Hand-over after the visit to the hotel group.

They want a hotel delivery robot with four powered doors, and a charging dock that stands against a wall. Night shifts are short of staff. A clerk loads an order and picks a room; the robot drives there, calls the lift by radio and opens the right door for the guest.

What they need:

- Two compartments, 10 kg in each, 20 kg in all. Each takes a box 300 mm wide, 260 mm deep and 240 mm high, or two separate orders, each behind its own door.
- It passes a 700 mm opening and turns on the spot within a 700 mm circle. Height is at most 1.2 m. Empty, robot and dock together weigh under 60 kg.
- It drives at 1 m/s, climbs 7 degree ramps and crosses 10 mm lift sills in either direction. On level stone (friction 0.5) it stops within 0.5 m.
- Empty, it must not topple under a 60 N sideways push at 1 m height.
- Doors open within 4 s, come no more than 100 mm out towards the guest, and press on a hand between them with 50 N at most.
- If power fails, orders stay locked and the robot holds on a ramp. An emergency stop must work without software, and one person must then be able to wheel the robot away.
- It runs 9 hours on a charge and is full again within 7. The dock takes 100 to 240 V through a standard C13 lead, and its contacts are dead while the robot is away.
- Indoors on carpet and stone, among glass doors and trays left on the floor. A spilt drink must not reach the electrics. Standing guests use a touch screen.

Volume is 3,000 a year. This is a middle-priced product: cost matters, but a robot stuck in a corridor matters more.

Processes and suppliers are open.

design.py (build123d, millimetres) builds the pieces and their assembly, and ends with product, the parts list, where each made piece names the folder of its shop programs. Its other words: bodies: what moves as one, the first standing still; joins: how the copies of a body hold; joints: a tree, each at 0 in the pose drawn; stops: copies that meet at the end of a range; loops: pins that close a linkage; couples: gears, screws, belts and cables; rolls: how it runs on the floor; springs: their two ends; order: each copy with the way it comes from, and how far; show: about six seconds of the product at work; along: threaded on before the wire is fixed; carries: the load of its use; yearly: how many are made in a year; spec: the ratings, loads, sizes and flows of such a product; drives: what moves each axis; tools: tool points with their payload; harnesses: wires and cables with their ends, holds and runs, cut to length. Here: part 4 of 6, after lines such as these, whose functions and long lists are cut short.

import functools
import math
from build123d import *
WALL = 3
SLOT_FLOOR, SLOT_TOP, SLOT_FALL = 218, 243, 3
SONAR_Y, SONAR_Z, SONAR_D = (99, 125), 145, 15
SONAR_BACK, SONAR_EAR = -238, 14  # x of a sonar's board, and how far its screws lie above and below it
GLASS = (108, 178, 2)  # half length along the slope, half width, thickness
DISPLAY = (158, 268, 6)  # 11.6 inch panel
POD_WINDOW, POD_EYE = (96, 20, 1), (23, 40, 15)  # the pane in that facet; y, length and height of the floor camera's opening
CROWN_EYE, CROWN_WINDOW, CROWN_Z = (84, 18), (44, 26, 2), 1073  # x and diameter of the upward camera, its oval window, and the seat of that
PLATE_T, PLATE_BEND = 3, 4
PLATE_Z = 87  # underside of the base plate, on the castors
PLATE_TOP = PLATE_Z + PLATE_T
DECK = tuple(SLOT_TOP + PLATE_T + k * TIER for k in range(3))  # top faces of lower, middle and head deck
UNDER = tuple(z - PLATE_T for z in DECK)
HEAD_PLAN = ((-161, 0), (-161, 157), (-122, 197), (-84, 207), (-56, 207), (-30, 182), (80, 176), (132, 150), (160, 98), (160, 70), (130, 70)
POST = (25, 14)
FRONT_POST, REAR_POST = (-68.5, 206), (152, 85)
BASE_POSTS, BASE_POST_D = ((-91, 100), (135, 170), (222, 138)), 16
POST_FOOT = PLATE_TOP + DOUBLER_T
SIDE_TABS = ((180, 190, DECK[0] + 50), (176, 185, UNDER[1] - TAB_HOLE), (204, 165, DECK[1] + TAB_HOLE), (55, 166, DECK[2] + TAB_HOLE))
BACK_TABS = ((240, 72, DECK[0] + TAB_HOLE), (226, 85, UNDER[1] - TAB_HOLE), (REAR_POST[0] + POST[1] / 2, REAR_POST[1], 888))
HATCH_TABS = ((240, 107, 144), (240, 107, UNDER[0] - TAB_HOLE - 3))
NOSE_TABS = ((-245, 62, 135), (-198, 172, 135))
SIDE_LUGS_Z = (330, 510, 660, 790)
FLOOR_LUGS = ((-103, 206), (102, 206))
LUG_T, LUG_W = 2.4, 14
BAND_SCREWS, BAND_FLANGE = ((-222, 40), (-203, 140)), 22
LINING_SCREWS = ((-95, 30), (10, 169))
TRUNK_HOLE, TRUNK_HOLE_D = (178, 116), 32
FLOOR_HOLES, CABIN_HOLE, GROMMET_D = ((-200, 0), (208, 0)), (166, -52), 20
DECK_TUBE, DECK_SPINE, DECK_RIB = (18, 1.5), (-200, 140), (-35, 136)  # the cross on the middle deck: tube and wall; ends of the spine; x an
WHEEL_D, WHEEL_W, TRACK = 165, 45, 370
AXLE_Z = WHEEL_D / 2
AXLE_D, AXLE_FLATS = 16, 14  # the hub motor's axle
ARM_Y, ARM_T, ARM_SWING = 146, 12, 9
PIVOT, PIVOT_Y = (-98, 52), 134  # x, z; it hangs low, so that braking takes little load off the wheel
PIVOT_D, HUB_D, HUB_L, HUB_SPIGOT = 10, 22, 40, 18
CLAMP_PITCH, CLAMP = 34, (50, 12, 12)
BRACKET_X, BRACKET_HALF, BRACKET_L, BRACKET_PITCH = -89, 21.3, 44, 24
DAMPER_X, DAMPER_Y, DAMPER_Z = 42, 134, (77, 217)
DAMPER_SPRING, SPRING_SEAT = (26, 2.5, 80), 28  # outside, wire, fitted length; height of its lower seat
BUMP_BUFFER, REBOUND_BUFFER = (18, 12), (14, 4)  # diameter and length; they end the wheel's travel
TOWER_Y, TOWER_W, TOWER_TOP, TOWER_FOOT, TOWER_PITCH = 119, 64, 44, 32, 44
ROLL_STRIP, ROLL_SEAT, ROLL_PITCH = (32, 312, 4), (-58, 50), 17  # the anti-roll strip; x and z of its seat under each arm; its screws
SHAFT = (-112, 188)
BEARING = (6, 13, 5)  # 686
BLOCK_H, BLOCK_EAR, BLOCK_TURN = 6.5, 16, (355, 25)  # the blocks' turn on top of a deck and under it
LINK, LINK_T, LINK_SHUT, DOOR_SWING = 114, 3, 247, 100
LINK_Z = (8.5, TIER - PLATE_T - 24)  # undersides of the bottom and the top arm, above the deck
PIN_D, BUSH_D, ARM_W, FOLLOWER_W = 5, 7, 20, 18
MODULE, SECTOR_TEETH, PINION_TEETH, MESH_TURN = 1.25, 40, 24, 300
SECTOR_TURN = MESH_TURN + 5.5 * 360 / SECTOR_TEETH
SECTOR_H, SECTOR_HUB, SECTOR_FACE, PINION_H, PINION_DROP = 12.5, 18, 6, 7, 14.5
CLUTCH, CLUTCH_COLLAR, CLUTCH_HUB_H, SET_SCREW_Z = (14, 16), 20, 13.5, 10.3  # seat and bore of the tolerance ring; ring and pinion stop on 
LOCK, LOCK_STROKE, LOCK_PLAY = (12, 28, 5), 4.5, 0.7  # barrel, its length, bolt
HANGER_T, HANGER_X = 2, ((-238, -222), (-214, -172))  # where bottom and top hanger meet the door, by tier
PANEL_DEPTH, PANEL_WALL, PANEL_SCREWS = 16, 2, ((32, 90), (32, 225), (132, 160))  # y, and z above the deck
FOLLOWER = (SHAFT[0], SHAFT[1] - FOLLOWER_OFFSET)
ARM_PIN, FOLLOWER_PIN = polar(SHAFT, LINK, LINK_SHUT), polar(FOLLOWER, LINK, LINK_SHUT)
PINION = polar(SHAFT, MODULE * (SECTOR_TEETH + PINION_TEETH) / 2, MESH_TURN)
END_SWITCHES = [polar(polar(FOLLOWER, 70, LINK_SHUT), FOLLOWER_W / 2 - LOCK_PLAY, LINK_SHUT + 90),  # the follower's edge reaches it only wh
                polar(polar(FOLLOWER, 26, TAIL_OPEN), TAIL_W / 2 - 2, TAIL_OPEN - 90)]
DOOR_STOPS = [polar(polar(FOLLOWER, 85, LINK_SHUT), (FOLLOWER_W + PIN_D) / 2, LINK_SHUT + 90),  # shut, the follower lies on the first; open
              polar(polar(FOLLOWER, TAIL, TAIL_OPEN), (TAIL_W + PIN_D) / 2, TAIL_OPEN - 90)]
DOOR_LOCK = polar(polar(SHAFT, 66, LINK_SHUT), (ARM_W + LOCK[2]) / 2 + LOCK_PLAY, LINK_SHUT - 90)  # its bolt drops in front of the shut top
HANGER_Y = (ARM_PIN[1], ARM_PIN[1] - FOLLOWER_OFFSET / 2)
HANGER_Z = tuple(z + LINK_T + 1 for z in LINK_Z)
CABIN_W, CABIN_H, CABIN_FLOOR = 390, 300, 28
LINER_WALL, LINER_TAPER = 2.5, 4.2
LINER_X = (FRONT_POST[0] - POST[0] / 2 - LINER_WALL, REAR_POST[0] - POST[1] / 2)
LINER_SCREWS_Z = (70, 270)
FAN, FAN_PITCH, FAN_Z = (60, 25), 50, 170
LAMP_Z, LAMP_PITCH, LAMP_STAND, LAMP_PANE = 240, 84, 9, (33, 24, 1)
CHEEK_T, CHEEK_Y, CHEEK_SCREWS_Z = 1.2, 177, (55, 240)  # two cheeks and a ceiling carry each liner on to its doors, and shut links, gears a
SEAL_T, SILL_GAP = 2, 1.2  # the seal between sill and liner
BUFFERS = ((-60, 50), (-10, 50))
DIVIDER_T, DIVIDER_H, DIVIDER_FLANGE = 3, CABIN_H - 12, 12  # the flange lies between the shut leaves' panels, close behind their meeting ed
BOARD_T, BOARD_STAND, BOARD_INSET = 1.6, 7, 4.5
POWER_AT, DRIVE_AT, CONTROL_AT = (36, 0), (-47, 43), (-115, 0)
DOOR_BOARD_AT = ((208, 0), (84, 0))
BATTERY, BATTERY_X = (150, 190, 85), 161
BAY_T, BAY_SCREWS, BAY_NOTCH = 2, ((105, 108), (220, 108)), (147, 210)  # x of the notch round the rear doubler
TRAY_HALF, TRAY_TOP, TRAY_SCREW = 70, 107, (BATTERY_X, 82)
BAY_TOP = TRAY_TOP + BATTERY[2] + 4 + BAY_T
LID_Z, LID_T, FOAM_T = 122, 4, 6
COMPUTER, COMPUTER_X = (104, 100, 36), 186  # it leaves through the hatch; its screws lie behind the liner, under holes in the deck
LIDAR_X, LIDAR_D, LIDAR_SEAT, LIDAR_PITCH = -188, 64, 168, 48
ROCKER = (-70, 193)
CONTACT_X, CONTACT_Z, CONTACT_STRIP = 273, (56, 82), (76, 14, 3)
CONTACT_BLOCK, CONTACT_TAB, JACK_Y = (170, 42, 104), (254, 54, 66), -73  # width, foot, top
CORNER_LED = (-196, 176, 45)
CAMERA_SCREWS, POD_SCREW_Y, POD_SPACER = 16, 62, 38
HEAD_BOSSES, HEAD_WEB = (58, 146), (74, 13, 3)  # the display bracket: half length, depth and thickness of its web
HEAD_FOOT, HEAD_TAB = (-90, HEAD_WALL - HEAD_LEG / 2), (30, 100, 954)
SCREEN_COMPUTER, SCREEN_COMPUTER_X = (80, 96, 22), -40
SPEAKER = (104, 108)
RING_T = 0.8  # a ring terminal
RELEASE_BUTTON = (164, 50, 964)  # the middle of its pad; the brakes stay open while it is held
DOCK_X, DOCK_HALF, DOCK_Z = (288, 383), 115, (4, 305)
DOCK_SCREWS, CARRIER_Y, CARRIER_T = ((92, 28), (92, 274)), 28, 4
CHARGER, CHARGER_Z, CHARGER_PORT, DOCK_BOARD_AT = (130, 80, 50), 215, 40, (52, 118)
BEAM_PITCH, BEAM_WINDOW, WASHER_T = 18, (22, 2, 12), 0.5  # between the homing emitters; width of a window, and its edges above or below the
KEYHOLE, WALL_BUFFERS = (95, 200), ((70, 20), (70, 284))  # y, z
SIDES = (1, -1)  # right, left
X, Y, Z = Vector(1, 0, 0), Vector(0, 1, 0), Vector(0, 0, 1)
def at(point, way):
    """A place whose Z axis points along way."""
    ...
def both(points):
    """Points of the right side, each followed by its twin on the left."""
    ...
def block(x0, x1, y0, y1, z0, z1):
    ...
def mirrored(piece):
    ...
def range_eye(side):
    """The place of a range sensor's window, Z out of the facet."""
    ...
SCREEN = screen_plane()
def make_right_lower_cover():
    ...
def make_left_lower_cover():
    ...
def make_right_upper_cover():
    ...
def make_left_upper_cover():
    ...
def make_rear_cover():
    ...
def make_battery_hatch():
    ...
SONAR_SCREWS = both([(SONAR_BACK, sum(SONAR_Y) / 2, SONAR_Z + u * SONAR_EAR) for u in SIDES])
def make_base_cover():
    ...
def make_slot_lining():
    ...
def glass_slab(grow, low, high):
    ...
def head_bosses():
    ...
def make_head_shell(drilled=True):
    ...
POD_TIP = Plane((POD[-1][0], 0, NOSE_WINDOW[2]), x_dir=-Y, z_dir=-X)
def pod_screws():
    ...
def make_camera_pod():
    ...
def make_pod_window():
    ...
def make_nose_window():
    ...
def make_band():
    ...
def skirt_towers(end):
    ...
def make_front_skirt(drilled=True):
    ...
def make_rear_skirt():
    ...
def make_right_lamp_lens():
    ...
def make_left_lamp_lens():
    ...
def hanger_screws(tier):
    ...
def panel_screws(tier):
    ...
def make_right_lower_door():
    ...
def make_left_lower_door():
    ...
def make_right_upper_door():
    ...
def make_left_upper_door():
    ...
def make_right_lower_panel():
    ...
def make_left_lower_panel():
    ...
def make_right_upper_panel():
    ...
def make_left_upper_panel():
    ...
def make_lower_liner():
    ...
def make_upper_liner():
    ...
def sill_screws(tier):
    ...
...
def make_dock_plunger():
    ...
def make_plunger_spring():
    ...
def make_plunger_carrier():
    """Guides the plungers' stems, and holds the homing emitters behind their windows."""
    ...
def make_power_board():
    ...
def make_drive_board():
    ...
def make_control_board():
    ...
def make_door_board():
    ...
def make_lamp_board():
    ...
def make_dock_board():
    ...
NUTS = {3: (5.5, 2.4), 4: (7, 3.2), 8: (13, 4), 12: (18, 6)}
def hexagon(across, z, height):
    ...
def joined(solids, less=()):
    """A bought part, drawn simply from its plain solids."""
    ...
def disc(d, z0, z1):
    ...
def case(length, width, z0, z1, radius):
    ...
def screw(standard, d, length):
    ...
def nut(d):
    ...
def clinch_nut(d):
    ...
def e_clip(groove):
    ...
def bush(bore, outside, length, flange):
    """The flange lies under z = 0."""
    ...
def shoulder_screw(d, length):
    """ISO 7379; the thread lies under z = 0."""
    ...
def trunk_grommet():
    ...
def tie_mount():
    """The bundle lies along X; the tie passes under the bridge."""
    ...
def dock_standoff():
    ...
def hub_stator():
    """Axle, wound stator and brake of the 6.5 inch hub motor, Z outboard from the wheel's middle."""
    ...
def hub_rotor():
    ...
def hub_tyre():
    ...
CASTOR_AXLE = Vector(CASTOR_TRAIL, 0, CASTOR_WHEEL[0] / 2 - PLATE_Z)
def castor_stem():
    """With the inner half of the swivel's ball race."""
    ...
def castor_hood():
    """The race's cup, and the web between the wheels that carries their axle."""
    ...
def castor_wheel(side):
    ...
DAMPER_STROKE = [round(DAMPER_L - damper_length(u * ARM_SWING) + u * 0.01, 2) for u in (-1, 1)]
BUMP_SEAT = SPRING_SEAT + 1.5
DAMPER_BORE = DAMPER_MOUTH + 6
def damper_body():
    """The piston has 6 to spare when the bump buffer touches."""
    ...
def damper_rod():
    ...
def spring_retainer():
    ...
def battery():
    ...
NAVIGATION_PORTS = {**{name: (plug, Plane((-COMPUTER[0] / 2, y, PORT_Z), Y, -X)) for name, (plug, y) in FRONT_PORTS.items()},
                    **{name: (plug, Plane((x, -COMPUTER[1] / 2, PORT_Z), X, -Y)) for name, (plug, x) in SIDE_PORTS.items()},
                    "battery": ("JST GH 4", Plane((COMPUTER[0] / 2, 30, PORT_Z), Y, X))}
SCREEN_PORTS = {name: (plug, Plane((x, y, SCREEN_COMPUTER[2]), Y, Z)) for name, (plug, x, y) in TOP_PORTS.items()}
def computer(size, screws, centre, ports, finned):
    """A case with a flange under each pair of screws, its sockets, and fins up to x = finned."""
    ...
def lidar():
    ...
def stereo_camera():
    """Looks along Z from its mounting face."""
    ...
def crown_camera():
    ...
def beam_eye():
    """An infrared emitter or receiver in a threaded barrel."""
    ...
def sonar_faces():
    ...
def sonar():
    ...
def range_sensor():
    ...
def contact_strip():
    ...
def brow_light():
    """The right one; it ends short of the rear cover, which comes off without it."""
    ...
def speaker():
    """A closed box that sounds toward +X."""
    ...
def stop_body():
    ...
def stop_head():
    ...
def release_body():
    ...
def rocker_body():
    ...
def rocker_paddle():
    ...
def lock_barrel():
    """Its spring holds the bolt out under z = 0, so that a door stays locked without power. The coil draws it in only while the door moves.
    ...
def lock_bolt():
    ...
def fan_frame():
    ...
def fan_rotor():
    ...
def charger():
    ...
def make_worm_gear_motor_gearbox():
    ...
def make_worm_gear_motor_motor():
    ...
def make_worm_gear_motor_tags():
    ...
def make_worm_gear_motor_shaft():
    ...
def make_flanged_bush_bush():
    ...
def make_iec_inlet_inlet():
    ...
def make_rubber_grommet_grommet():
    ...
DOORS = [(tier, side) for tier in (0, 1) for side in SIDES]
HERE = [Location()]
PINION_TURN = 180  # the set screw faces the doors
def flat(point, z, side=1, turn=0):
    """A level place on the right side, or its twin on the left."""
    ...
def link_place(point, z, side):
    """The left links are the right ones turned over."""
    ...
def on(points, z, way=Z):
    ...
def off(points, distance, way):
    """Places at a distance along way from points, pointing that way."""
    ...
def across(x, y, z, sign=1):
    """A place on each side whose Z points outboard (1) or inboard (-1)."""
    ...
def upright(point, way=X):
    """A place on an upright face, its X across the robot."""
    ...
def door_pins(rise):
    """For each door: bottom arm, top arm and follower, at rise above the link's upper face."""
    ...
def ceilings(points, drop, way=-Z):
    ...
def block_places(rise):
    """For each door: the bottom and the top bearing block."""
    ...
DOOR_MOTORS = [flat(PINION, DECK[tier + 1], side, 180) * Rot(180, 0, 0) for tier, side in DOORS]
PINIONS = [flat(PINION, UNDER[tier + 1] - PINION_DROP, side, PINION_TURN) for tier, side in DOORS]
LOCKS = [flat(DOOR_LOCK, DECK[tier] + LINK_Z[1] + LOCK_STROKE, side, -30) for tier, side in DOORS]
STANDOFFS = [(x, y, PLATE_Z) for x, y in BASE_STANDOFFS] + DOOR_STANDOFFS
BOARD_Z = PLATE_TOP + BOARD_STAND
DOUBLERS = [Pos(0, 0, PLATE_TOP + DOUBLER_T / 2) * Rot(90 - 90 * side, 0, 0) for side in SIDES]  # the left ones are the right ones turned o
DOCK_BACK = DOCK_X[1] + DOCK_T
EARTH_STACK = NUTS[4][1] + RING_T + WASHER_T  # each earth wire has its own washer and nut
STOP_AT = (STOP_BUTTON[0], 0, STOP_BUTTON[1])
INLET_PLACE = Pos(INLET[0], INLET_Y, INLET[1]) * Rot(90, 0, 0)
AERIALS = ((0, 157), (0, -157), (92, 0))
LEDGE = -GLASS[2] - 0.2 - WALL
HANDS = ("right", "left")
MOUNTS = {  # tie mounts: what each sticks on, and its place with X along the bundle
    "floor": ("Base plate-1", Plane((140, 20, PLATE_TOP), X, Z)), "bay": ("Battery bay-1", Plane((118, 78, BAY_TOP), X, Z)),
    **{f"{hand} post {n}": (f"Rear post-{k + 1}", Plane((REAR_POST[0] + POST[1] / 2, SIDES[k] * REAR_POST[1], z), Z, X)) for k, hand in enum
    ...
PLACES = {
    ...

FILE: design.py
    "Nose window": [POD_TIP.offset(-POD_WINDOW[2]).location],
    "Right lamp lens": HERE,
    "Right lower panel": HERE,
    "Right upper panel": HERE,
    "Left lamp lens": HERE,
    "Left lower panel": HERE,
    "Left upper panel": HERE,
    "Lower liner": HERE,
    "Lower sill": HERE,
    "Lower ceiling": HERE,
    "Right lower cheek": HERE,
    "Left lower cheek": HERE,
    "Lower divider": [Pos(0, DIVIDER_T / 2, DECK[0] + CABIN_FLOOR) * Rot(90, 0, 0)],
    "Lower foot hanger": [flat((ARM_PIN[0], HANGER_Y[0]), DECK[0] + HANGER_Z[0], side) for side in SIDES],
    "Lower top hanger": [flat((ARM_PIN[0], HANGER_Y[1]), DECK[0] + HANGER_Z[1], side) for side in SIDES],
    "Upper liner": HERE,
    "Upper sill": HERE,
    "Upper ceiling": HERE,
    "Right upper cheek": HERE,
    "Left upper cheek": HERE,
    "Sill seal": [upright((LINER_X[0] - SEAL_T, 0, z + CABIN_FLOOR)) for z in DECK[:2]],
    "Upper divider": [Pos(0, DIVIDER_T / 2, DECK[1] + CABIN_FLOOR) * Rot(90, 0, 0)],
    "Upper foot hanger": [flat((ARM_PIN[0], HANGER_Y[0]), DECK[1] + HANGER_Z[0], side) for side in SIDES],
    "Upper top hanger": [flat((ARM_PIN[0], HANGER_Y[1]), DECK[1] + HANGER_Z[1], side) for side in SIDES],
    "Base plate": HERE,
    "Front doubler": DOUBLERS,
    "Rear doubler": DOUBLERS,
    "Lower deck": HERE,
    "Middle deck": HERE,
    "Deck spine": [upright((DECK_SPINE[0], 0, DECK[1] + DECK_TUBE[0] / 2))],
    "Deck rib": across(DECK_RIB[0], DECK_TUBE[0] / 2, DECK[1] + DECK_TUBE[0] / 2),
    "Head deck": HERE,
    "Front post": [flat(FRONT_POST, DECK[0], side) for side in SIDES],

    "Rear post": [flat(REAR_POST, DECK[0], side, 90) for side in SIDES],
    "Base post": on(both(BASE_POSTS), POST_FOOT),
    "Battery tray": [Pos(BATTERY_X, 0)],
    "Battery bay": [Pos(BATTERY_X, 0)],
    "Battery lid": [upright((HATCH_TABS[0][0], 0, LID_Z))],
    "Foam pad": [flat((BATTERY_X, 0), BAY_TOP - BAY_T - FOAM_T), upright((HATCH_TABS[0][0] - FOAM_T, 0, LID_Z))],
    "Lidar seat": [Pos(LIDAR_X, 0)],
    "Camera bracket": HERE,
    "Display bracket": HERE,
    "Suspension arm": [Pos(0, side * ARM_Y + ARM_T / 2) * Rot(90, 0, 0) for side in SIDES],
    "Arm hub": across(PIVOT[0], PIVOT_Y - HUB_L / 2, PIVOT[1]),
    "Axle cap": [flat((0, ARM_Y), AXLE_Z - AXLE_FLATS / 2, side) for side in SIDES],
    "Pivot pin": across(PIVOT[0], PIVOT_Y - BRACKET_HALF - PLATE_T, PIVOT[1]),
    "Pivot bracket": [flat((BRACKET_X, PIVOT_Y), PLATE_Z, side) * Rot(180, 0, 0) for side in SIDES],
    "Damper tower": [flat((DAMPER_X, TOWER_Y), PLATE_TOP, side, 90 - 90 * side) for side in SIDES],
    "Damper spring": on(both([(DAMPER_X, DAMPER_Y)]), DAMPER_Z[0] + SPRING_SEAT),
    "Anti-roll strip": [Pos(ROLL_SEAT[0], 0, ROLL_SEAT[1] - ROLL_STRIP[2])],
    "Door shaft": [flat(SHAFT, DECK[tier], side, SECTOR_TURN) for tier, side in DOORS],
    "Bearing block": block_places(0),
    "Door arm": [link_place(SHAFT, DECK[tier] + z, side) for tier, side in DOORS for z in LINK_Z],
    "Door follower": [link_place(FOLLOWER, DECK[tier] + LINK_Z[1], side) for tier, side in DOORS],
    "Link pin": door_pins(1 + HANGER_T),
    "Follower post": ceilings(both([FOLLOWER, *DOOR_STOPS]), FOLLOWER_POST_L),
    "Door sector": [flat(SHAFT, DECK[tier] + LINK_Z[1] + LINK_T, side, SECTOR_TURN) for tier, side in DOORS],
    "Door pinion": PINIONS,
    "Clutch hub": PINIONS,
    "Gear guard": [flat(PINION, UNDER[tier + 1], side) for tier, side in DOORS],
    "Contact block": HERE,
    "Charging strip": [upright((CONTACT_X, 0, z)) for z in CONTACT_Z],
    "Dock housing": HERE,
    "Dock foot": HERE,
    "Dock plunger": [at((PLUNGER_TIP, 0, z), X) for z in CONTACT_Z],
    "Plunger spring": [at((DOCK_SEAT, 0, z), -X) for z in CONTACT_Z],
    "Plunger carrier": [upright((DOCK_SEAT, 0, sum(CONTACT_Z) / 2))],
    "Power board": [flat(POWER_AT, BOARD_Z)],
    "Drive board": [flat(DRIVE_AT, BOARD_Z, side) for side in SIDES],
    "Control board": [flat(CONTROL_AT, BOARD_Z)],
    "Door board": [flat(p, z + BOARD_STAND) for p, z in zip(DOOR_BOARD_AT, DECK[1:])],
    "Lamp board": [Pos(LINER_X[1] + LAMP_STAND + BOARD_T, 0, z + LAMP_Z) * Rot(0, -90, 0) for z in DECK[:2]],
    "Dock board": [Pos(DOCK_BACK - 10, *DOCK_BOARD_AT) * Rot(0, -90, 0)],
    "Hub stator": across(0, TRACK / 2, AXLE_Z),
    "Hub rotor": across(0, TRACK / 2, AXLE_Z),
    "Tyre": across(0, TRACK / 2, AXLE_Z),
    "Castor stem": [flat(p, PLATE_Z) for p in CASTORS],
    "Castor hood": [flat(p, PLATE_Z) for p in CASTORS],
    "Castor left wheel": [flat(p, PLATE_Z) for p in CASTORS],
    "Castor right wheel": [flat(p, PLATE_Z) for p in CASTORS],
    "Damper body": [flat((DAMPER_X, DAMPER_Y), DAMPER_Z[0], side) for side in SIDES],
    "Damper rod": [flat((DAMPER_X, DAMPER_Y), DAMPER_Z[0], side) for side in SIDES],
    "Bump buffer": on(both([(DAMPER_X, DAMPER_Y)]), DAMPER_Z[0] + BUMP_SEAT),
    "Rebound buffer": on(both([(DAMPER_X, DAMPER_Y)]), DAMPER_Z[0] + DAMPER_BORE),
    "Spring retainer": [flat((DAMPER_X, DAMPER_Y), DAMPER_Z[0] + SPRING_SEAT, side) for side in SIDES],
    "Door motor": DOOR_MOTORS,
    "Door motor tags": DOOR_MOTORS,
    "Door gearbox": DOOR_MOTORS,
    "Door motor shaft": [flat(PINION, DECK[tier + 1], side, PINION_TURN) * Rot(180, 0, 0) for tier, side in DOORS],
    "End switch": ceilings(both(END_SWITCHES), 19.8, Z),
    "Door lock": LOCKS,
    "Door lock bolt": LOCKS,
    "Tolerance ring": PINIONS,
    "Set screw": [place * at((7.5, 0, SET_SCREW_Z), X) for place in PINIONS],
    "Lock nut": ceilings(both([DOOR_LOCK]), 0),
    "Battery": [Pos(BATTERY_X, 0, TRAY_TOP)],
    "Navigation computer": [Pos(COMPUTER_X, 0, BAY_TOP)],
    "Screen computer": [Pos(SCREEN_COMPUTER_X, 0, DECK[2])],
    "Lidar": [Pos(LIDAR_X, 0, LIDAR_SEAT)],
    "Stereo camera": CAMERAS,
    "Crown camera": [Pos(CROWN_EYE[0], 0, CROWN_Z)],
    "Ultrasonic sensor": [Pos(SONAR_BACK, side * sum(SONAR_Y) / 2, SONAR_Z) * Rot(90 - 90 * side, 0, 0) for side in SIDES],
    "Sensor sleeve": [at((x - 1, side * y, SONAR_Z), X) for side in SIDES for x, y in zip(sonar_faces(), SONAR_Y)],
    "Range sensor": [range_eye(side) for side in SIDES],
    "Contact strip": HERE,
    "Right brow light": HERE,
    "Left brow light": HERE,
    "Corner lamp": [flat(CORNER_LED, PLATE_Z, side, -CORNER_LED[2]) for side in SIDES],
    "Screen glass": HERE,
    "Display": [SCREEN.location],
    "Antenna": [SCREEN.location * flat(p, LEDGE, 1, 90 * (not p[1])) for p in AERIALS],
    "Speaker": [flat(SPEAKER, DECK[2], side) for side in SIDES],
    "Stop button body": [upright(STOP_AT)],
    "Stop button head": [upright(STOP_AT)],
    "Stop button nut": off([STOP_AT], WALL, -X),
    "Brake release body": [upright(RELEASE_BUTTON)],
    "Brake release head": [upright(RELEASE_BUTTON)],
    "Brake release nut": off([RELEASE_BUTTON], WALL, -X),
    "Power switch": [flat(ROCKER, SLOT_FLOOR)],
    "Power switch rocker": [flat(ROCKER, SLOT_FLOOR)],
    "Fan frame": [upright((LINER_X[1], 0, z + FAN_Z)) for z in DECK[:2]],
    "Fan rotor": [upright((LINER_X[1], 0, z + FAN_Z)) for z in DECK[:2]],
    "Lamp pane": [upright(point, -X) for point in both([(LINER_X[1] - LINER_WALL, LAMP_PITCH / 4, z + LAMP_Z) for z in DECK[:2]])],
    "Lower door seal": HERE,
    "Upper door seal": HERE,
    "Charging socket": [upright(JACK)],
    "Homing receiver": [upright(RECEIVER)],
    "Homing emitter": [upright(point, -X) for point in BEAMS],
    "Charger": [upright((DOCK_X[1], 0, CHARGER_Z), -X)],
    "Mains inlet": [INLET_PLACE],
    "Castor nut": [flat(p, POST_FOOT) for p in CASTORS],
    "Cover nut": on(FLOOR_SCREWS, PLATE_TOP) + on(both(BAY_SCREWS), PLATE_Z, -Z) + off(LID_SCREWS + both([CONTACT_TAB, *HATCH_TABS, *BACK_TABS[:2]]), PLATE_T, -X),
    "Bay nut": on(COMPUTER_SCREWS, BAY_TOP - BAY_T, -Z),
    "Plate nut": on(BRACKET_SCREWS, PLATE_TOP) + on(TOWER_SCREWS, PLATE_Z, -Z),
    "Bracket screw": on(BRACKET_SCREWS, PLATE_Z - PLATE_T, -Z) + on(TOWER_SCREWS, PLATE_TOP + 4),
    "Pivot bush": [place for u in SIDES for place in across(PIVOT[0], PIVOT_Y + u * HUB_L / 2, PIVOT[1], u)],
    "Pivot clip": across(PIVOT[0], PIVOT_Y + BRACKET_HALF + PLATE_T + 0.35, PIVOT[1]),
    "Cap screw": on(both([(u * CLAMP_PITCH / 2, ARM_Y) for u in SIDES]), AXLE_Z - AXLE_FLATS / 2 - CLAMP[2], -Z),
    "Anti-roll screw": on(both([(x, ARM_Y) for x in ROLL_SCREWS]), ROLL_SEAT[1] - ROLL_STRIP[2], -Z),
    "Damper foot screw": across(DAMPER_X, ARM_Y - ARM_T / 2, DAMPER_Z[0], -1),
    "Damper top screw": across(DAMPER_X, TOWER_Y, DAMPER_Z[1]),
    "Damper nut": across(DAMPER_X, TOWER_Y - 4, DAMPER_Z[1], -1),
    "Base post screw": on(both(BASE_POSTS), DECK[0]),
    "Doubler screw": on(both(BASE_POSTS), PLATE_Z, -Z),
    "Frame screw": on(both([FRONT_POST, REAR_POST]), UNDER[0], -Z) + on(both([REAR_POST]), DECK[2]),
    "Deck nut": [at(Vector(p) - outward(p) * PLATE_T, -outward(p)) for p in FRONT_POST_TABS + HEAD_POST_TABS],
    "Front deck screw": [at(Vector(p) + outward(p) * POST[1], outward(p)) for p in FRONT_POST_TABS + HEAD_POST_TABS],
    "Rear deck screw": off(REAR_POST_TABS, PLATE_T, X),
    "Board standoff": off(STANDOFFS, 0, Z) + off([(DOCK_BACK, *p) for p in DOCK_STANDOFFS], 0, -X),
    "Board screw": off(STANDOFFS, 10 + BOARD_T, Z) + off([(DOCK_BACK, *p) for p in DOCK_STANDOFFS], 10 + BOARD_T, -X),
    "Foot screw": on(both([TRAY_SCREW]) + SEAT_SCREWS, PLATE_TOP + 2) + on(CAMERA_FOOT_SCREWS, DECK[2] + 2),
    "Bay screw": on(both(BAY_SCREWS), PLATE_TOP + BAY_T),
    "Computer screw": on(COMPUTER_SCREWS, BAY_TOP + 2),
    "Unit screw": on(SCREEN_COMPUTER_SCREWS + SPEAKER_SCREWS, DECK[2] + 2),
    "Lidar screw": on(grid((LIDAR_X, 0), LIDAR_PITCH, LIDAR_PITCH), LIDAR_SEAT - 2, -Z),
    "Lining screw": on(both(LINING_SCREWS), SLOT_TOP - WALL, -Z),
    "Trunk grommet": [place for z in UNDER[:2] for place in on(both([TRUNK_HOLE]), z)],
    "Grommet": on(FLOOR_HOLES, PLATE_TOP) + on([CABIN_HOLE], DECK[1]),
    "Floor buffer": [place for z in DECK[:2] for place in on(both(BUFFERS), z)],
    "Edge trim": [Pos(HEAD_PLAN[-1][0], 0, UNDER[2])],
    "Tie mount": [plane.location for _, plane in MOUNTS.values()],
    "Guard screw": ceilings(GUARD_SCREWS, 3),
    "Motor screw": ceilings(MOTOR_SCREWS, 0),
    "Switch nut": ceilings(both(END_SWITCHES), 0) + off([JACK], WALL, -X),
    "Homing nut": off([RECEIVER], WALL, -X) + off(BEAMS, CARRIER_T, X),
    "Follower screw": ceilings(both([FOLLOWER, *DOOR_STOPS]), -PLATE_T, Z),
    "Bearing outer ring": block_places(BLOCK_H - BEARING[2]),
    "Bearing inner ring": block_places(BLOCK_H - BEARING[2]),
    "Block screw": [place * Pos(u * BLOCK_EAR, 0) for place in block_places(3) for u in SIDES],
    "Link bush": door_pins(0) + ceilings(both([FOLLOWER]), FOLLOWER_POST_L + 1),
    "Link clip": [Pos(place.position) for place in door_pins(-LINK_T - 0.95) + ceilings(both([FOLLOWER]), FOLLOWER_POST_L + POST_GRIP + 0.75)],
    "Hanger screw": off([(x, side * y, z) for tier, side in DOORS for x, y, z in hanger_screws(tier)], HANGER_T, X),
    "Panel screw": off([(x, side * y, z) for tier, side in DOORS for x, y, z in panel_screws(tier)], PANEL_WALL, X),
    "Liner screw": off([(LINER_X[1], side * REAR_POST[1], deck_z + z) for deck_z in DECK[:2] for z in LINER_SCREWS_Z for side in SIDES], LINER_WALL, -X),
    "Fan screw": off([(LINER_X[1], *p) for z in DECK[:2] for p in grid((0, z + FAN_Z), FAN_PITCH, FAN_PITCH)], LINER_WALL, -X),
    "Lamp screw": off(both([(LINER_X[1], LAMP_PITCH / 2, z + LAMP_Z) for z in DECK[:2]]), LAMP_STAND + BOARD_T, X),
    "Sill screw": off(sill_screws(0) + sill_screws(1), WALL, Z),
    "Sill plug": off(sill_screws(0) + sill_screws(1), CABIN_FLOOR, Z),
    "Band screw": on(both(BAND_SCREWS), DECK[1] + 2.5),
    "Lug screw": off(both([(LINER_X[0], FRONT_POST[1], z) for z in SIDE_LUGS_Z]), LUG_T, -X),
    "Cheek screw": off(cheek_screws(0) + cheek_screws(1), CHEEK_T, -X),
    "Ceiling screw": off(ceiling_screws(0) + ceiling_screws(1), WALL, -Z),
    "Floor lug screw": on(both(FLOOR_LUGS), PLATE_Z - LUG_T, -Z),
    "Side screw": [at(Vector(p) - outward(p) * PLATE_T, -outward(p)) for p in both(SIDE_TABS)],
    "Nose screw": off(both(NOSE_TABS), PLATE_T, X),
    "Sonar screw": off(SONAR_SCREWS, 2, X),
    "Back screw": off(both([*BACK_TABS, *HATCH_TABS, CONTACT_TAB]), WALL, X),
    "Skirt screw": off(skirt_towers(-1) + skirt_towers(1), WALL, -Z),
    "Camera screw": [place * at((u * CAMERA_SCREWS, 0, -2), -Z) for place in CAMERAS for u in SIDES],
    "Pod spacer": off(pod_screws(), 0, X),
    "Pod screw": off(pod_screws(), POD_SPACER + 2, X),
    "Display screw": off(head_bosses(), HEAD_WEB[2], -SCREEN.z_dir),
    "Head nut": on(both([HEAD_FOOT]), DECK[2] + HEAD_WEB[2]) + off(both([HEAD_TAB]), HEAD_WEB[2], -X),
    "Head screw": on(both([HEAD_FOOT]), UNDER[2], -Z) + off(both([HEAD_TAB]), PLATE_T, X),
    "Strip screw": off(STRIP_SCREWS, CONTACT_STRIP[2], X),
    "Strip nut": off(STRIP_SCREWS, WALL, -X) + off(STRIP_SCREWS[::2], WALL + NUTS[3][1] + RING_T, -X),
    "Dock insert": off(DOCK_POSTS, 0, X),
    "Dock standoff": off(DOCK_POSTS, 0, X),
    "Dock screw": off([(DOCK_BACK, *p[1:]) for p in DOCK_POSTS], 0, X),
    "Earth stud": [at((DOCK_BACK, *EARTH_STUD), -X)],
    "Earth nut": [at((DOCK_X[1] - k * EARTH_STACK, *EARTH_STUD), -X) for k in range(3)],
    "Earth washer": [at((DOCK_X[1] - k * EARTH_STACK, *EARTH_STUD), X) for k in (1, 2)],
    "Wall buffer": off(both([(DOCK_BACK, *p) for p in WALL_BUFFERS]), 0, -X),
    "Charger screw": off([(DOCK_BACK, *p) for p in CHARGER_SCREWS], 0, X),
    "Carrier screw": off(CARRIER_SCREWS, CARRIER_T, X),
    "Plunger screw": off([(PLUNGER_TIP, 0, z) for z in CONTACT_Z], PLUNGER_L + RING_T, X),
    "Lid screw": off(LID_SCREWS, LID_T, X),
}


def copies(piece, name):
    return [place * piece for place in PLACES[name]]


if __name__ == "__main__":
    assembly = Compound(children=[
        Location() * make_head_shell(),  # Head shell-1
        Location() * make_rear_cover(),  # Rear cover-1
        Location() * make_battery_hatch(),  # Battery hatch-1
        Location() * make_right_lower_cover(),  # Right lower cover-1
        Location() * make_left_lower_cover(),  # Left lower cover-1
        Location() * make_right_upper_cover(),  # Right upper cover-1
        Location() * make_left_upper_cover(),  # Left upper cover-1
        Location() * make_right_lower_door(),  # Right lower door-1
        Location() * make_left_lower_door(),  # Left lower door-1
        Location() * make_right_upper_door(),  # Right upper door-1
        Location() * make_left_upper_door(),  # Left upper door-1
        Location() * make_base_cover(),  # Base cover-1
        Location() * make_slot_lining(),  # Slot lining-1
        Location() * make_band(),  # Band-1
        Location() * make_front_skirt(),  # Front skirt-1
        Location() * make_rear_skirt(),  # Rear skirt-1
        Location() * make_camera_pod(),  # Camera pod-1
        *copies(make_pod_window(), "Pod window"),  # Pod window
        *copies(make_nose_window(), "Nose window"),  # Nose window
        Location() * make_right_lamp_lens(),  # Right lamp lens-1
        Location() * make_right_lower_panel(),  # Right lower panel-1
        Location() * make_right_upper_panel(),  # Right upper panel-1
        Location() * make_left_lamp_lens(),  # Left lamp lens-1
        Location() * make_left_lower_panel(),  # Left lower panel-1
        Location() * make_left_upper_panel(),  # Left upper panel-1
        Location() * make_lower_liner(),  # Lower liner-1
        Location() * make_lower_sill(),  # Lower sill-1
        Location() * make_lower_ceiling(),  # Lower ceiling-1
        Location() * make_right_lower_cheek(),  # Right lower cheek-1
        Location() * make_left_lower_cheek(),  # Left lower cheek-1
        *copies(make_lower_divider(), "Lower divider"),  # Lower divider
        *copies(make_lower_foot_hanger(), "Lower foot hanger"),  # Lower foot hanger
        *copies(make_lower_top_hanger(), "Lower top hanger"),  # Lower top hanger
        Location() * make_upper_liner(),  # Upper liner-1
        Location() * make_upper_sill(),  # Upper sill-1
        Location() * make_upper_ceiling(),  # Upper ceiling-1
        Location() * make_right_upper_cheek(),  # Right upper cheek-1
        Location() * make_left_upper_cheek(),  # Left upper cheek-1
        *copies(make_sill_seal(), "Sill seal"),  # Sill seal
        *copies(make_upper_divider(), "Upper divider"),  # Upper divider
        *copies(make_upper_foot_hanger(), "Upper foot hanger"),  # Upper foot hanger
        *copies(make_upper_top_hanger(), "Upper top hanger"),  # Upper top hanger
        Location() * make_base_plate(),  # Base plate-1
        *copies(make_front_doubler(), "Front doubler"),  # Front doubler
        *copies(make_rear_doubler(), "Rear doubler"),  # Rear doubler
        Location() * make_lower_deck(),  # Lower deck-1
        Location() * make_middle_deck(),  # Middle deck-1
        *copies(make_deck_spine(), "Deck spine"),  # Deck spine
        *copies(make_deck_rib(), "Deck rib"),  # Deck rib
        Location() * make_head_deck(),  # Head deck-1
        *copies(make_front_post(), "Front post"),  # Front post
        *copies(make_rear_post(), "Rear post"),  # Rear post
        *copies(make_base_post(), "Base post"),  # Base post
        *copies(make_battery_tray(), "Battery tray"),  # Battery tray
        *copies(make_battery_bay(), "Battery bay"),  # Battery bay
        *copies(make_battery_lid(), "Battery lid"),  # Battery lid
        *copies(make_foam_pad(), "Foam pad"),  # Foam pad
        *copies(make_lidar_seat(), "Lidar seat"),  # Lidar seat
        Location() * make_camera_bracket(),  # Camera bracket-1
        Location() * make_display_bracket(),  # Display bracket-1
        *copies(make_suspension_arm(), "Suspension arm"),  # Suspension arm
        *copies(make_arm_hub(), "Arm hub"),  # Arm hub
        *copies(make_axle_cap(), "Axle cap"),  # Axle cap
        *copies(make_pivot_pin(), "Pivot pin"),  # Pivot pin
        *copies(make_pivot_bracket(), "Pivot bracket"),  # Pivot bracket
        *copies(make_damper_tower(), "Damper tower"),  # Damper tower
        *copies(make_damper_spring(), "Damper spring"),  # Damper spring
        *copies(make_anti_roll_strip(), "Anti-roll strip"),  # Anti-roll strip
        *copies(make_door_shaft(), "Door shaft"),  # Door shaft
        *copies(make_bearing_block(), "Bearing block"),  # Bearing block
        *copies(make_door_arm(), "Door arm"),  # Door arm
        *copies(make_door_follower(), "Door follower"),  # Door follower
        *copies(make_link_pin(), "Link pin"),  # Link pin
        *copies(make_follower_post(), "Follower post"),  # Follower post
        *copies(make_door_sector(), "Door sector"),  # Door sector
        *copies(make_door_pinion(), "Door pinion"),  # Door pinion
        *copies(make_clutch_hub(), "Clutch hub"),  # Clutch hub
        *copies(make_gear_guard(), "Gear guard"),  # Gear guard
        Location() * make_contact_block(),  # Contact block-1
        *copies(make_charging_strip(), "Charging strip"),  # Charging strip
        Location() * make_dock_housing(),  # Dock housing-1
        Location() * make_dock_foot(),  # Dock foot-1
        *copies(make_dock_plunger(), "Dock plunger"),  # Dock plunger
        *copies(make_plunger_spring(), "Plunger spring"),  # Plunger spring
        *copies(make_plunger_carrier(), "Plunger carrier"),  # Plunger carrier
        *copies(make_power_board(), "Power board"),  # Power board
        *copies(make_drive_board(), "Drive board"),  # Drive board
        *copies(make_control_board(), "Control board"),  # Control board
        *copies(make_door_board(), "Door board"),  # Door board
        *copies(make_lamp_board(), "Lamp board"),  # Lamp board
        *copies(make_dock_board(), "Dock board"),  # Dock board
        *copies(hub_stator(), "Hub stator"),  # Hub stator
        *copies(hub_rotor(), "Hub rotor"),  # Hub rotor
        *copies(hub_tyre(), "Tyre"),  # Tyre
        *copies(castor_stem(), "Castor stem"),  # Castor stem
        *copies(castor_hood(), "Castor hood"),  # Castor hood
        *copies(castor_wheel(1), "Castor left wheel"),  # Castor left wheel
        *copies(castor_wheel(-1), "Castor right wheel"),  # Castor right wheel
        *copies(damper_body(), "Damper body"),  # Damper body
        *copies(damper_rod(), "Damper rod"),  # Damper rod
        *copies(sleeve(BUMP_BUFFER[0], 8, BUMP_BUFFER[1]), "Bump buffer"),  # Bump buffer
        *copies(sleeve(REBOUND_BUFFER[0], 8.4, REBOUND_BUFFER[1]), "Rebound buffer"),  # Rebound buffer
        *copies(spring_retainer(), "Spring retainer"),  # Spring retainer
        *copies(make_worm_gear_motor_motor(), "Door motor"),  # Door motor
        *copies(make_worm_gear_motor_tags(), "Door motor tags"),  # Door motor tags
        *copies(make_worm_gear_motor_gearbox(), "Door gearbox"),  # Door gearbox
        *copies(make_worm_gear_motor_shaft(), "Door motor shaft"),  # Door motor shaft
        *copies(joined([disc(8, 0, 28)]), "End switch"),  # End switch
        *copies(lock_barrel(), "Door lock"),  # Door lock
        *copies(lock_bolt(), "Door lock bolt"),  # Door lock bolt
        *copies(sleeve(CLUTCH[1] + 0.08, CLUTCH[0] - 0.08, PINION_H), "Tolerance ring"),  # Tolerance ring
        *copies(joined([disc(3, -5, 0)], [hexagon(1.5, -2, 2)]), "Set screw"),  # Set screw
        *copies(nut(12), "Lock nut"),  # Lock nut
        *copies(battery(), "Battery"),  # Battery
        *copies(computer(COMPUTER, COMPUTER_SCREWS, COMPUTER_X, NAVIGATION_PORTS, 60), "Navigation computer"),  # Navigation computer
        *copies(computer(SCREEN_COMPUTER, SCREEN_COMPUTER_SCREWS, SCREEN_COMPUTER_X, SCREEN_PORTS, -12), "Screen computer"),  # Screen computer
        *copies(lidar(), "Lidar"),  # Lidar
        *copies(stereo_camera(), "Stereo camera"),  # Stereo camera
        *copies(crown_camera(), "Crown camera"),  # Crown camera
        *copies(sonar(), "Ultrasonic sensor"),  # Ultrasonic sensor
        *copies(sleeve(SONAR_D + 0.2, 11.7, 8), "Sensor sleeve"),  # Sensor sleeve
        *copies(range_sensor(), "Range sensor"),  # Range sensor
        Location() * contact_strip(),  # Contact strip-1
        Location() * brow_light(),  # Right brow light-1
        Location() * mirrored(brow_light()),  # Left brow light-1
        *copies(case(12, 30, -5, 0, 2), "Corner lamp"),  # Corner lamp
        Location() * joined([glass_slab(0, -GLASS[2], 0)]),  # Screen glass-1
        *copies(case(*DISPLAY[:2], -GLASS[2] - DISPLAY[2], -GLASS[2], 2), "Display"),  # Display
        *copies(case(40, 12, -1, 0, 1), "Antenna"),  # Antenna
        *copies(speaker(), "Speaker"),  # Speaker
        *copies(stop_body(), "Stop button body"),  # Stop button body
        *copies(stop_head(), "Stop button head"),  # Stop button head

        *copies(joined([hexagon(27, 0, 6)], [disc(22, 0, 6)]), "Stop button nut"),  # Stop button nut
        *copies(release_body(), "Brake release body"),  # Brake release body
        *copies(joined([disc(13, -3, 2.8)]), "Brake release head"),  # Brake release head
        *copies(joined([hexagon(19, 0, 4)], [disc(16, 0, 4)]), "Brake release nut"),  # Brake release nut
        *copies(rocker_body(), "Power switch"),  # Power switch
        *copies(rocker_paddle(), "Power switch rocker"),  # Power switch rocker
        *copies(fan_frame(), "Fan frame"),  # Fan frame
        *copies(fan_rotor(), "Fan rotor"),  # Fan rotor
        *copies(case(*LAMP_PANE[:2], 0, LAMP_PANE[2], 1), "Lamp pane"),  # Lamp pane
        Location() * door_seal(0),  # Lower door seal-1
        Location() * door_seal(1),  # Upper door seal-1
        *copies(joined([disc(11, 0, 2), disc(8, -14, 0)], [disc(5.6, -9, 2)]), "Charging socket"),  # Charging socket
        *copies(beam_eye(), "Homing receiver"),  # Homing receiver
        *copies(beam_eye(), "Homing emitter"),  # Homing emitter
        *copies(charger(), "Charger"),  # Charger
        *copies(make_iec_inlet_inlet(), "Mains inlet"),  # Mains inlet
        *copies(joined([hexagon(18, 0, 10.8), disc(16.5, 10.8, 14.4)], [disc(12, 0, 15)]), "Castor nut"),  # Castor nut
        *copies(clinch_nut(4), "Cover nut"),  # Cover nut
        *copies(clinch_nut(3), "Bay nut"),  # Bay nut
        *copies(clinch_nut(5), "Plate nut"),  # Plate nut
        *copies(screw("ISO7380", 5, 10), "Bracket screw"),  # Bracket screw
        *copies(make_flanged_bush_bush(), "Pivot bush"),  # Pivot bush
        *copies(e_clip(8), "Pivot clip"),  # Pivot clip
        *copies(screw("ISO4762", 6, 25), "Cap screw"),  # Cap screw
        *copies(screw("ISO7380", 6, 14), "Anti-roll screw"),  # Anti-roll screw
        *copies(shoulder_screw(8, 12), "Damper foot screw"),  # Damper foot screw
        *copies(shoulder_screw(10, 30), "Damper top screw"),  # Damper top screw
        *copies(joined([hexagon(13, 0, 6.8), disc(12, 6.8, 9.2)], [disc(8, 0, 10)]), "Damper nut"),  # Damper nut
        *copies(screw("ISO7380", 6, 16), "Base post screw"),  # Base post screw
        *copies(screw("ISO7380", 6, 20), "Doubler screw"),  # Doubler screw
        *copies(screw("ISO7380", 6, 14), "Frame screw"),  # Frame screw
        *copies(clinch_nut(5), "Deck nut"),  # Deck nut
        *copies(screw("ISO7380", 5, 20), "Front deck screw"),  # Front deck screw
        *copies(screw("ISO7380", 5, 16), "Rear deck screw"),  # Rear deck screw
        *copies(sleeve(4.2, 3, 10), "Board standoff"),  # Board standoff
        *copies(screw("ISO7045", 3, 6), "Board screw"),  # Board screw
        *copies(screw("ISO7045", 3, 5), "Foot screw"),  # Foot screw
        *copies(screw("ISO7045", 4, 8), "Bay screw"),  # Bay screw
        *copies(screw("ISO7045", 3, 6), "Computer screw"),  # Computer screw
        *copies(screw("ISO7045", 3, 5), "Unit screw"),  # Unit screw
        *copies(screw("ISO7045", 3, 8), "Lidar screw"),  # Lidar screw
        *copies(screw("ISO7045", 3, 6), "Lining screw"),  # Lining screw
        *copies(trunk_grommet(), "Trunk grommet"),  # Trunk grommet
        *copies(make_rubber_grommet_grommet(), "Grommet"),  # Grommet
        *copies(joined([disc(20, 0, 27), disc(3, -3, 0)]), "Floor buffer"),  # Floor buffer
        *copies(joined([block(-5, 1, -64, 64, -1, PLATE_T + 1)], [block(-6, 0, -65, 65, 0, PLATE_T)]), "Edge trim"),  # Edge trim
        *copies(tie_mount(), "Tie mount"),  # Tie mount
        *copies(screw("ISO7045", 3, 6), "Guard screw"),  # Guard screw
        *copies(screw("ISO10642", 3, 6), "Motor screw"),  # Motor screw
        *copies(nut(8), "Switch nut"),  # Switch nut
        *copies(nut(8), "Homing nut"),  # Homing nut
        *copies(screw("ISO7045", 4, 10), "Follower screw"),  # Follower screw
        *copies(sleeve(BEARING[1], 8.6, BEARING[2]), "Bearing outer ring"),  # Bearing outer ring
        *copies(sleeve(8.2, BEARING[0], BEARING[2]), "Bearing inner ring"),  # Bearing inner ring
        *copies(screw("ISO7045", 3, 6), "Block screw"),  # Block screw
        *copies(bush(PIN_D, BUSH_D + 0.1, LINK_T + 1, 11), "Link bush"),  # Link bush
        *copies(e_clip(4), "Link clip"),  # Link clip
        *copies(screw("TAPPING", 3.5, 9.5), "Hanger screw"),  # Hanger screw
        *copies(screw("TAPPING", 2.9, 9.5), "Panel screw"),  # Panel screw
        *copies(screw("ISO7045", 4, 10), "Liner screw"),  # Liner screw
        *copies(screw("ISO7045", 4, 12), "Fan screw"),  # Fan screw
        *copies(screw("TAPPING", 2.9, 9.5), "Lamp screw"),  # Lamp screw
        *copies(screw("ISO7045", 3, 6), "Sill screw"),  # Sill screw
        *copies(turned([(0, -6), (5.2, -6), (5.8, -4), (5.8, 0), (7.5, 0), (6.5, 0.8), (0, 0.8)]), "Sill plug"),  # Sill plug
        *copies(screw("ISO7045", 3, 6), "Band screw"),  # Band screw
        *copies(screw("ISO7045", 4, 14), "Lug screw"),  # Lug screw
        *copies(screw("ISO7045", 4, 12), "Cheek screw"),  # Cheek screw
        *copies(screw("ISO7045", 3, 6), "Ceiling screw"),  # Ceiling screw
        *copies(screw("ISO7045", 4, 8), "Floor lug screw"),  # Floor lug screw
        *copies(screw("TAPPING", 4.2, 13), "Side screw"),  # Side screw
        *copies(screw("TAPPING", 4.2, 13), "Nose screw"),  # Nose screw
        *copies(screw("TAPPING", 2.9, 9.5), "Sonar screw"),  # Sonar screw
        *copies(screw("ISO7045", 4, 8), "Back screw"),  # Back screw
        *copies(screw("ISO7045", 4, 8), "Skirt screw"),  # Skirt screw
        *copies(screw("ISO7045", 3, 8), "Camera screw"),  # Camera screw
        *copies(sleeve(12, 3.7, POD_SPACER), "Pod spacer"),  # Pod spacer
        *copies(screw("TAPPING", 3.5, 50), "Pod screw"),  # Pod screw
        *copies(screw("TAPPING", 3.5, 13), "Display screw"),  # Display screw
        *copies(clinch_nut(4), "Head nut"),  # Head nut
        *copies(screw("ISO7045", 4, 10), "Head screw"),  # Head screw
        *copies(screw("ISO10642", 3, 12), "Strip screw"),  # Strip screw
        *copies(nut(3), "Strip nut"),  # Strip nut
        *copies(joined([disc(5, -8, 0)], [disc(4, -8, 0)]), "Dock insert"),  # Dock insert
        *copies(dock_standoff(), "Dock standoff"),  # Dock standoff
        *copies(screw("ISO7045", 4, 10), "Dock screw"),  # Dock screw
        *copies(joined([disc(4, 0, 16)]), "Earth stud"),  # Earth stud
        *copies(nut(4), "Earth nut"),  # Earth nut
        *copies(sleeve(9, 4.3, WASHER_T), "Earth washer"),  # Earth washer
        *copies(turned([(0, 0), (6, 0), (5.05, -7), (0, -7)]), "Wall buffer"),  # Wall buffer
        *copies(screw("ISO7045", 3, 6), "Charger screw"),  # Charger screw
        *copies(screw("TAPPING", 4.2, 16), "Carrier screw"),  # Carrier screw
        *copies(screw("ISO7045", 3, 6), "Plunger screw"),  # Plunger screw
        *copies(screw("ISO7045", 4, 10), "Lid screw"),  # Lid screw
    ])


# ---------------------------------------------------------------- the product
WHITE, GREY, BLACK = "#f3f4f6 plastic", "#b9bcc2 plastic", "#121214 plastic"
HUB_MOTOR = "6.5 inch hub servo motor 48 V 200 W, 5.5 N m, 15 N m peak, sealed bearings, Hall sensors, 1024-line encoder and spring-applied brake 6 N m that opens on 48 V and stays open on 24 V 2 W"
TWIN_CASTOR = "twin-wheel castor 75 for powered travel, ball-race swivel, ball-bearing wheels with soft polyurethane treads, M12 x 27 on a 36 mm flange, 100 kg"
DAMPER = "oil damper for a coil-over spring, 140 between eyes, 44 stroke between its bump and rebound buffers"
GEAR_MOTOR = "worm gear motor 24 V 10 rpm, 1 N m, 46 x 32, shaft 6 mm"
TOUCH_SCREEN = "11.6 inch touch display 1920 x 1080, 4 W, bonded to its cover glass"
STOP_SWITCH = "emergency stop button 22 mm, low 40 mm head, twist release, 2 NC, slim body with 2.8 mm tabs"
RELEASE_SWITCH = "push button 16 mm, flush head, spring return, 1 NO, 60 V 1 A, with 2.8 mm tabs"
SOLENOID = "locking solenoid 24 V 1.5 W, barrel M12 x 1, 5 mm bolt, 4.5 stroke, locked by its spring, powered to release, with bolt contact"
POWER_SWITCH = "rocker switch 31 x 14, cut-out 28 x 11, 1-pole, 6 A"
CABIN_FAN = "axial fan 60 x 60 x 25, 24 V 2 W, with M4 inserts"
HOLLOW_SEAL = "self-adhesive hollow silicone seal 7 x 5, 390 long, 25 N a metre at a quarter squeezed"
PITCH = {3: 0.5, 4: 0.7, 6: 1, 8: 1.25, 12: 1.75, 16: 1, 22: 1.5}
TRIP = 600
DOOR_NAMES = [f"{hand} {tier}" for tier in ("lower", "upper") for hand in HANDS]


def made(folder, material, finish, **more):
    return {"folder": folder, "material": material, "finish": finish, **more}


def bought(name, **more):
    return {"bought": name, **more}


def thread(d, start, way, length, male=False, pitch=None):
    return {"male": male, "d": d, "pitch": pitch or PITCH[d], "from": list(start), "to": list(Vector(start) + way * length)}


def every(*names):
    return [f"{name}-{k + 1}" for name in names for k in range(len(PLACES[name]))]


def share(k, count, *names):
    """The copies that belong to the k-th of count like sub-assemblies."""
    return [copy for name in names for copy in every(name)[k * len(PLACES[name]) // count:(k + 1) * len(PLACES[name]) // count]]


def put(copies, way=None, travel=25):
    copies = [copies] if isinstance(copies, str) else copies
    return {"put": copies, "from": list(way), "travel": travel} if way is not None else {"put": copies}


def lead(copies, *moves, **more):
    return {**put(copies), "path": [list(move) for move in moves], **more}


def group(name, *steps):
    return {"group": name, "steps": list(steps)}


def joint(name, kind, on_body, point, axis, travel=None, **more):
    return {"name": name, "type": kind, "on": on_body, "moves": name, "at": list(point), "axis": list(axis), **({"range": list(travel)} if travel else {}), **more}


def fixed(copies, to, how):
    return [[copy, to, how] for copy in copies]


def mounts(*hosts):
    return [copy for copy, (host, _) in zip(every("Tie mount"), MOUNTS.values()) if host in hosts]


def hangers(k):
    return [f"{('Lower', 'Upper')[k // 2]} {end} hanger-{k % 2 + 1}" for end in ("foot", "top")]


# Machine screws are bought with a locking patch to DIN 267-28, which their standard names leave out
LINK_BUSHES, LINK_CLIPS, COVER_NUTS = every("Link bush"), every("Link clip"), every("Cover nut")
STANDOFF_SETS = [slice(0, -12), slice(-12, -8), slice(-8, -4), slice(-4, None)]  # base plate, middle deck, head deck, dock
bodies, joints, stops, loops, couples, springs, drives = {"frame": ["Base plate-1"]}, [], [], [], [], [], []
joins = [*fixed(every("Plate nut"), "Base plate-1", "press"), *fixed(every("Corner lamp"), "Base plate-1", "glue"),
         *(pair for part, plate in zip(STANDOFF_SETS, ("Base plate-1", "Middle deck-1", "Head deck-1", "Dock foot-1")) for pair in fixed(every("Board standoff")[part], plate, "press")),
         *fixed(every("Deck nut")[:2], "Middle deck-1", "press"), *fixed(every("Deck nut")[2:], "Head deck-1", "press"), *fixed(every("Head nut"), "Display bracket-1", "press"),
         *fixed(COVER_NUTS[:22], "Base plate-1", "press"), *fixed(COVER_NUTS[22:26], "Lower deck-1", "press"), *fixed(COVER_NUTS[26:], "Middle deck-1", "press"),
         *fixed(every("Deck spine", "Deck rib"), "Middle deck-1", "weld"), *fixed(every("Deck rib"), "Deck spine-1", "weld"), *fixed(every("Bay nut"), "Battery bay-1", "press"), ["Edge trim-1", "Head deck-1", "glue"],
         *fixed(every("Grommet")[:2], "Base plate-1", "snap"), *fixed(every("Trunk grommet")[:2], "Lower deck-1", "snap"), *fixed([*every("Trunk grommet")[2:], "Grommet-3"], "Middle deck-1", "snap"),
         *fixed(every("Screen glass", "Antenna", "Crown camera"), "Head shell-1", "glue"), *fixed(every("Pod window", "Nose window"), "Camera pod-1", "glue"),
         *fixed(every("Right lamp lens", "Left lamp lens", "Contact strip"), "Front skirt-1", "glue"), *fixed(every("Range sensor"), "Base cover-1", "glue"),
         *fixed(every("Sensor sleeve"), "Base cover-1", "press"), *([f"Ultrasonic sensor-{k // 2 + 1}", f"Sensor sleeve-{k + 1}", "press"] for k in range(4)),
         *([pad, to, "glue"] for pad, to in zip(every("Foam pad"), ("Battery bay-1", "Battery lid-1"))), ["Earth stud-1", "Dock foot-1", "press"], *fixed(every("Wall buffer"), "Dock foot-1", "glue"),
         *(pair for k, tier in enumerate(("Lower", "Upper")) for pair in fixed(share(k, 2, "Sill seal", "Lamp pane"), f"{tier} liner-1", "glue") + fixed(share(k, 2, "Sill plug"), f"{tier} sill-1", "press")),
         *([f"{tier} door seal-1", f"{tier} sill-1", "glue"] for tier in ("Lower", "Upper")),
         *([f"{hand} brow light-1", f"{hand} upper cover-1", "glue"] for hand in ("Right", "Left")), ["Power switch-1", "Slot lining-1", "snap"], ["Mains inlet-1", "Dock foot-1", "snap"],
         *fixed(every("Dock insert"), "Dock housing-1", "press"),  # drawn at the root of their 5.4 mm knurls, which are melted in
         *([copy, host, "glue"] for copy, (host, _) in zip(every("Tie mount"), MOUNTS.values()))]

for k, (hand, side) in enumerate(zip(HANDS, SIDES)):
    n, arm, wheel, damper, rod = k + 1, f"{hand} suspension", f"{hand} wheel", f"{hand} damper", f"{hand} damper rod"
    foot, top = (Vector(DAMPER_X, side * DAMPER_Y, z) for z in DAMPER_Z)
    bodies |= {arm: share(k, 2, "Suspension arm", "Arm hub", "Axle cap", "Hub stator", "Damper foot screw") + every("Cap screw", "Pivot bush", "Anti-roll screw")[k::2],
               wheel: share(k, 2, "Hub rotor", "Tyre"), damper: share(k, 2, "Damper body", "Damper spring", "Rebound buffer"), rod: share(k, 2, "Damper rod", "Spring retainer", "Bump buffer")}
    joints += [joint(arm, "hinge", "frame", (PIVOT[0], side * PIVOT_Y, PIVOT[1]), -Y, (-ARM_SWING, ARM_SWING)), joint(wheel, "hinge", arm, (0, side * TRACK / 2, AXLE_Z), -Y),
               joint(damper, "hinge", "frame", top, Y), joint(rod, "slide", damper, foot, Z, DAMPER_STROKE)]
    stops += [{"joint": arm, "at": u * ARM_SWING, "between": share(k, 2, *pair)} for u, pair in zip(SIDES, (("Bump buffer", "Damper body"), ("Damper rod", "Rebound buffer")))]
    loops.append({"between": [rod, arm], "at": list(foot), "axis": list(Y)})
    springs.append({"copy": f"Damper spring-{n}", "from": [rod, list(foot + Z * SPRING_SEAT)], "to": [damper, list(foot + Z * (SPRING_SEAT + DAMPER_SPRING[2]))]})
    drives.append({"joint": wheel, "by": share(k, 2, "Hub stator", "Hub rotor"), "rated": 5.5, "peak": 15, "speed": 695, "brake": True})
    joins += [[f"Arm hub-{n}", f"Suspension arm-{n}", "weld"], *fixed(every("Pivot bush")[k::2], f"Arm hub-{n}", "press")]

bodies["right suspension"].append("Anti-roll strip-1")
springs.append({"copy": "Anti-roll strip-1", **{tip: [f"{hand} suspension", [ROLL_SEAT[0], side * ARM_Y, ROLL_SEAT[1]]] for tip, hand, side in zip(("from", "to"), HANDS, SIDES)}})

for k, (x, y) in enumerate(CASTORS):
    name = f"{('front', 'rear')[k // 2]} {HANDS[k % 2]} castor"
    wheels = {f"{name} wheel {n}": [copy] for n, copy in enumerate(share(k, 4, "Castor left wheel", "Castor right wheel"), 1)}
    bodies |= {name: share(k, 4, "Castor hood"), **wheels}
    joints += [joint(name, "hinge", "frame", (x, y, PLATE_Z), Z), *(joint(wheel, "hinge", name, Vector(x, y, PLATE_Z) + CASTOR_AXLE, -Y) for wheel in wheels)]

for k, (name, (tier, side)) in enumerate(zip(DOOR_NAMES, DOORS)):
    n, shaft, leaf, follower, pinion, lock = k + 1, *(f"{name} {part}" for part in ("door", "leaf", "follower", "pinion", "lock"))
    level = lambda point: (point[0], side * point[1], DECK[tier] + HANGER_Z[1])
    bushes, axis = LINK_BUSHES[3 * k:3 * k + 3] + [LINK_BUSHES[12 + k]], Z * -side
    bodies |= {shaft: share(k, 4, "Door shaft", "Door arm", "Door sector", "Bearing inner ring") + bushes[:2],
               leaf: [f"{name.capitalize()} door-1", f"{name.capitalize()} panel-1", *hangers(k), *share(k, 4, "Hanger screw", "Panel screw", "Link pin"), *LINK_CLIPS[3 * k:3 * k + 3]],
               follower: [f"Door follower-{n}", *bushes[2:]], pinion: share(k, 4, "Door pinion", "Tolerance ring", "Clutch hub", "Set screw", "Door motor shaft"), lock: [f"Door lock bolt-{n}"]}
    joints += [joint(shaft, "hinge", "frame", level(SHAFT), axis, (0, DOOR_SWING), after={lock: LOCK_STROKE}), joint(leaf, "hinge", shaft, level(ARM_PIN), axis),
               joint(follower, "hinge", "frame", level(FOLLOWER), axis), joint(pinion, "hinge", "frame", level(PINION), axis),
               joint(lock, "slide", "frame", level(DOOR_LOCK), Z, (0, LOCK_STROKE))]
    stops += [{"joint": shaft, "at": angle, "between": [f"Door follower-{n}", post]} for angle, post in zip((0, DOOR_SWING), share(tier, 2, "Follower post")[2 + k % 2::2])]
    loops.append({"between": [follower, leaf], "at": list(level(FOLLOWER_PIN)), "axis": list(Z)})
    couples.append({"follows": pinion, "drive": shaft, "ratio": -SECTOR_TEETH / PINION_TEETH, "between": share(k, 4, "Door pinion", "Door sector")})
    drives += [{"joint": shaft, "by": share(k, 4, "Door gearbox", "Door motor shaft"), "rated": 1, "peak": 1.25, "speed": 36},  # the peak is the clutch's: 28 N at most across the centre seam
               {"joint": lock, "by": share(k, 4, "Door lock", "Door lock bolt"), "rated": 0.5, "peak": 1, "speed": 100}]
    # The tolerance ring is a corrugated spring strip, drawn plain; it slips when a leaf is blocked or shoved, and the pinion then turns on its hub
    joins += [*fixed(share(k, 4, "Door pinion", "Clutch hub"), f"Tolerance ring-{n}", "press"), *fixed(share(k, 4, "Door arm"), f"Door shaft-{n}", "weld"),
              [f"Door sector-{n}", f"Door shaft-{n}", "glue"],  # retaining compound; the flat carries the torque
              *([b, link, "press"] for b, link in zip(bushes, share(k, 4, "Door arm", "Door follower", "Door follower"))),
              *([ring_copy, seat, "press"] for ring_copy, seat in zip(share(k, 4, "Bearing outer ring"), share(k, 4, "Bearing block")))]

bodies["dock"] = [*every("Dock housing", "Dock foot", "Dock insert", "Plunger spring", "Plunger carrier", "Carrier screw", "Dock standoff", "Dock screw", "Charger", "Dock board",
                         "Earth stud", "Earth nut", "Earth washer", "Wall buffer", "Homing emitter", "Charger screw", "Mains inlet"),
                  *every("Homing nut")[1:], *every("Board standoff")[-4:], *every("Board screw")[-4:]]
joints.append(joint("dock", "slide", "frame", (DOCK_X[0], 0, 0), X, (0, TRIP), loose=True))
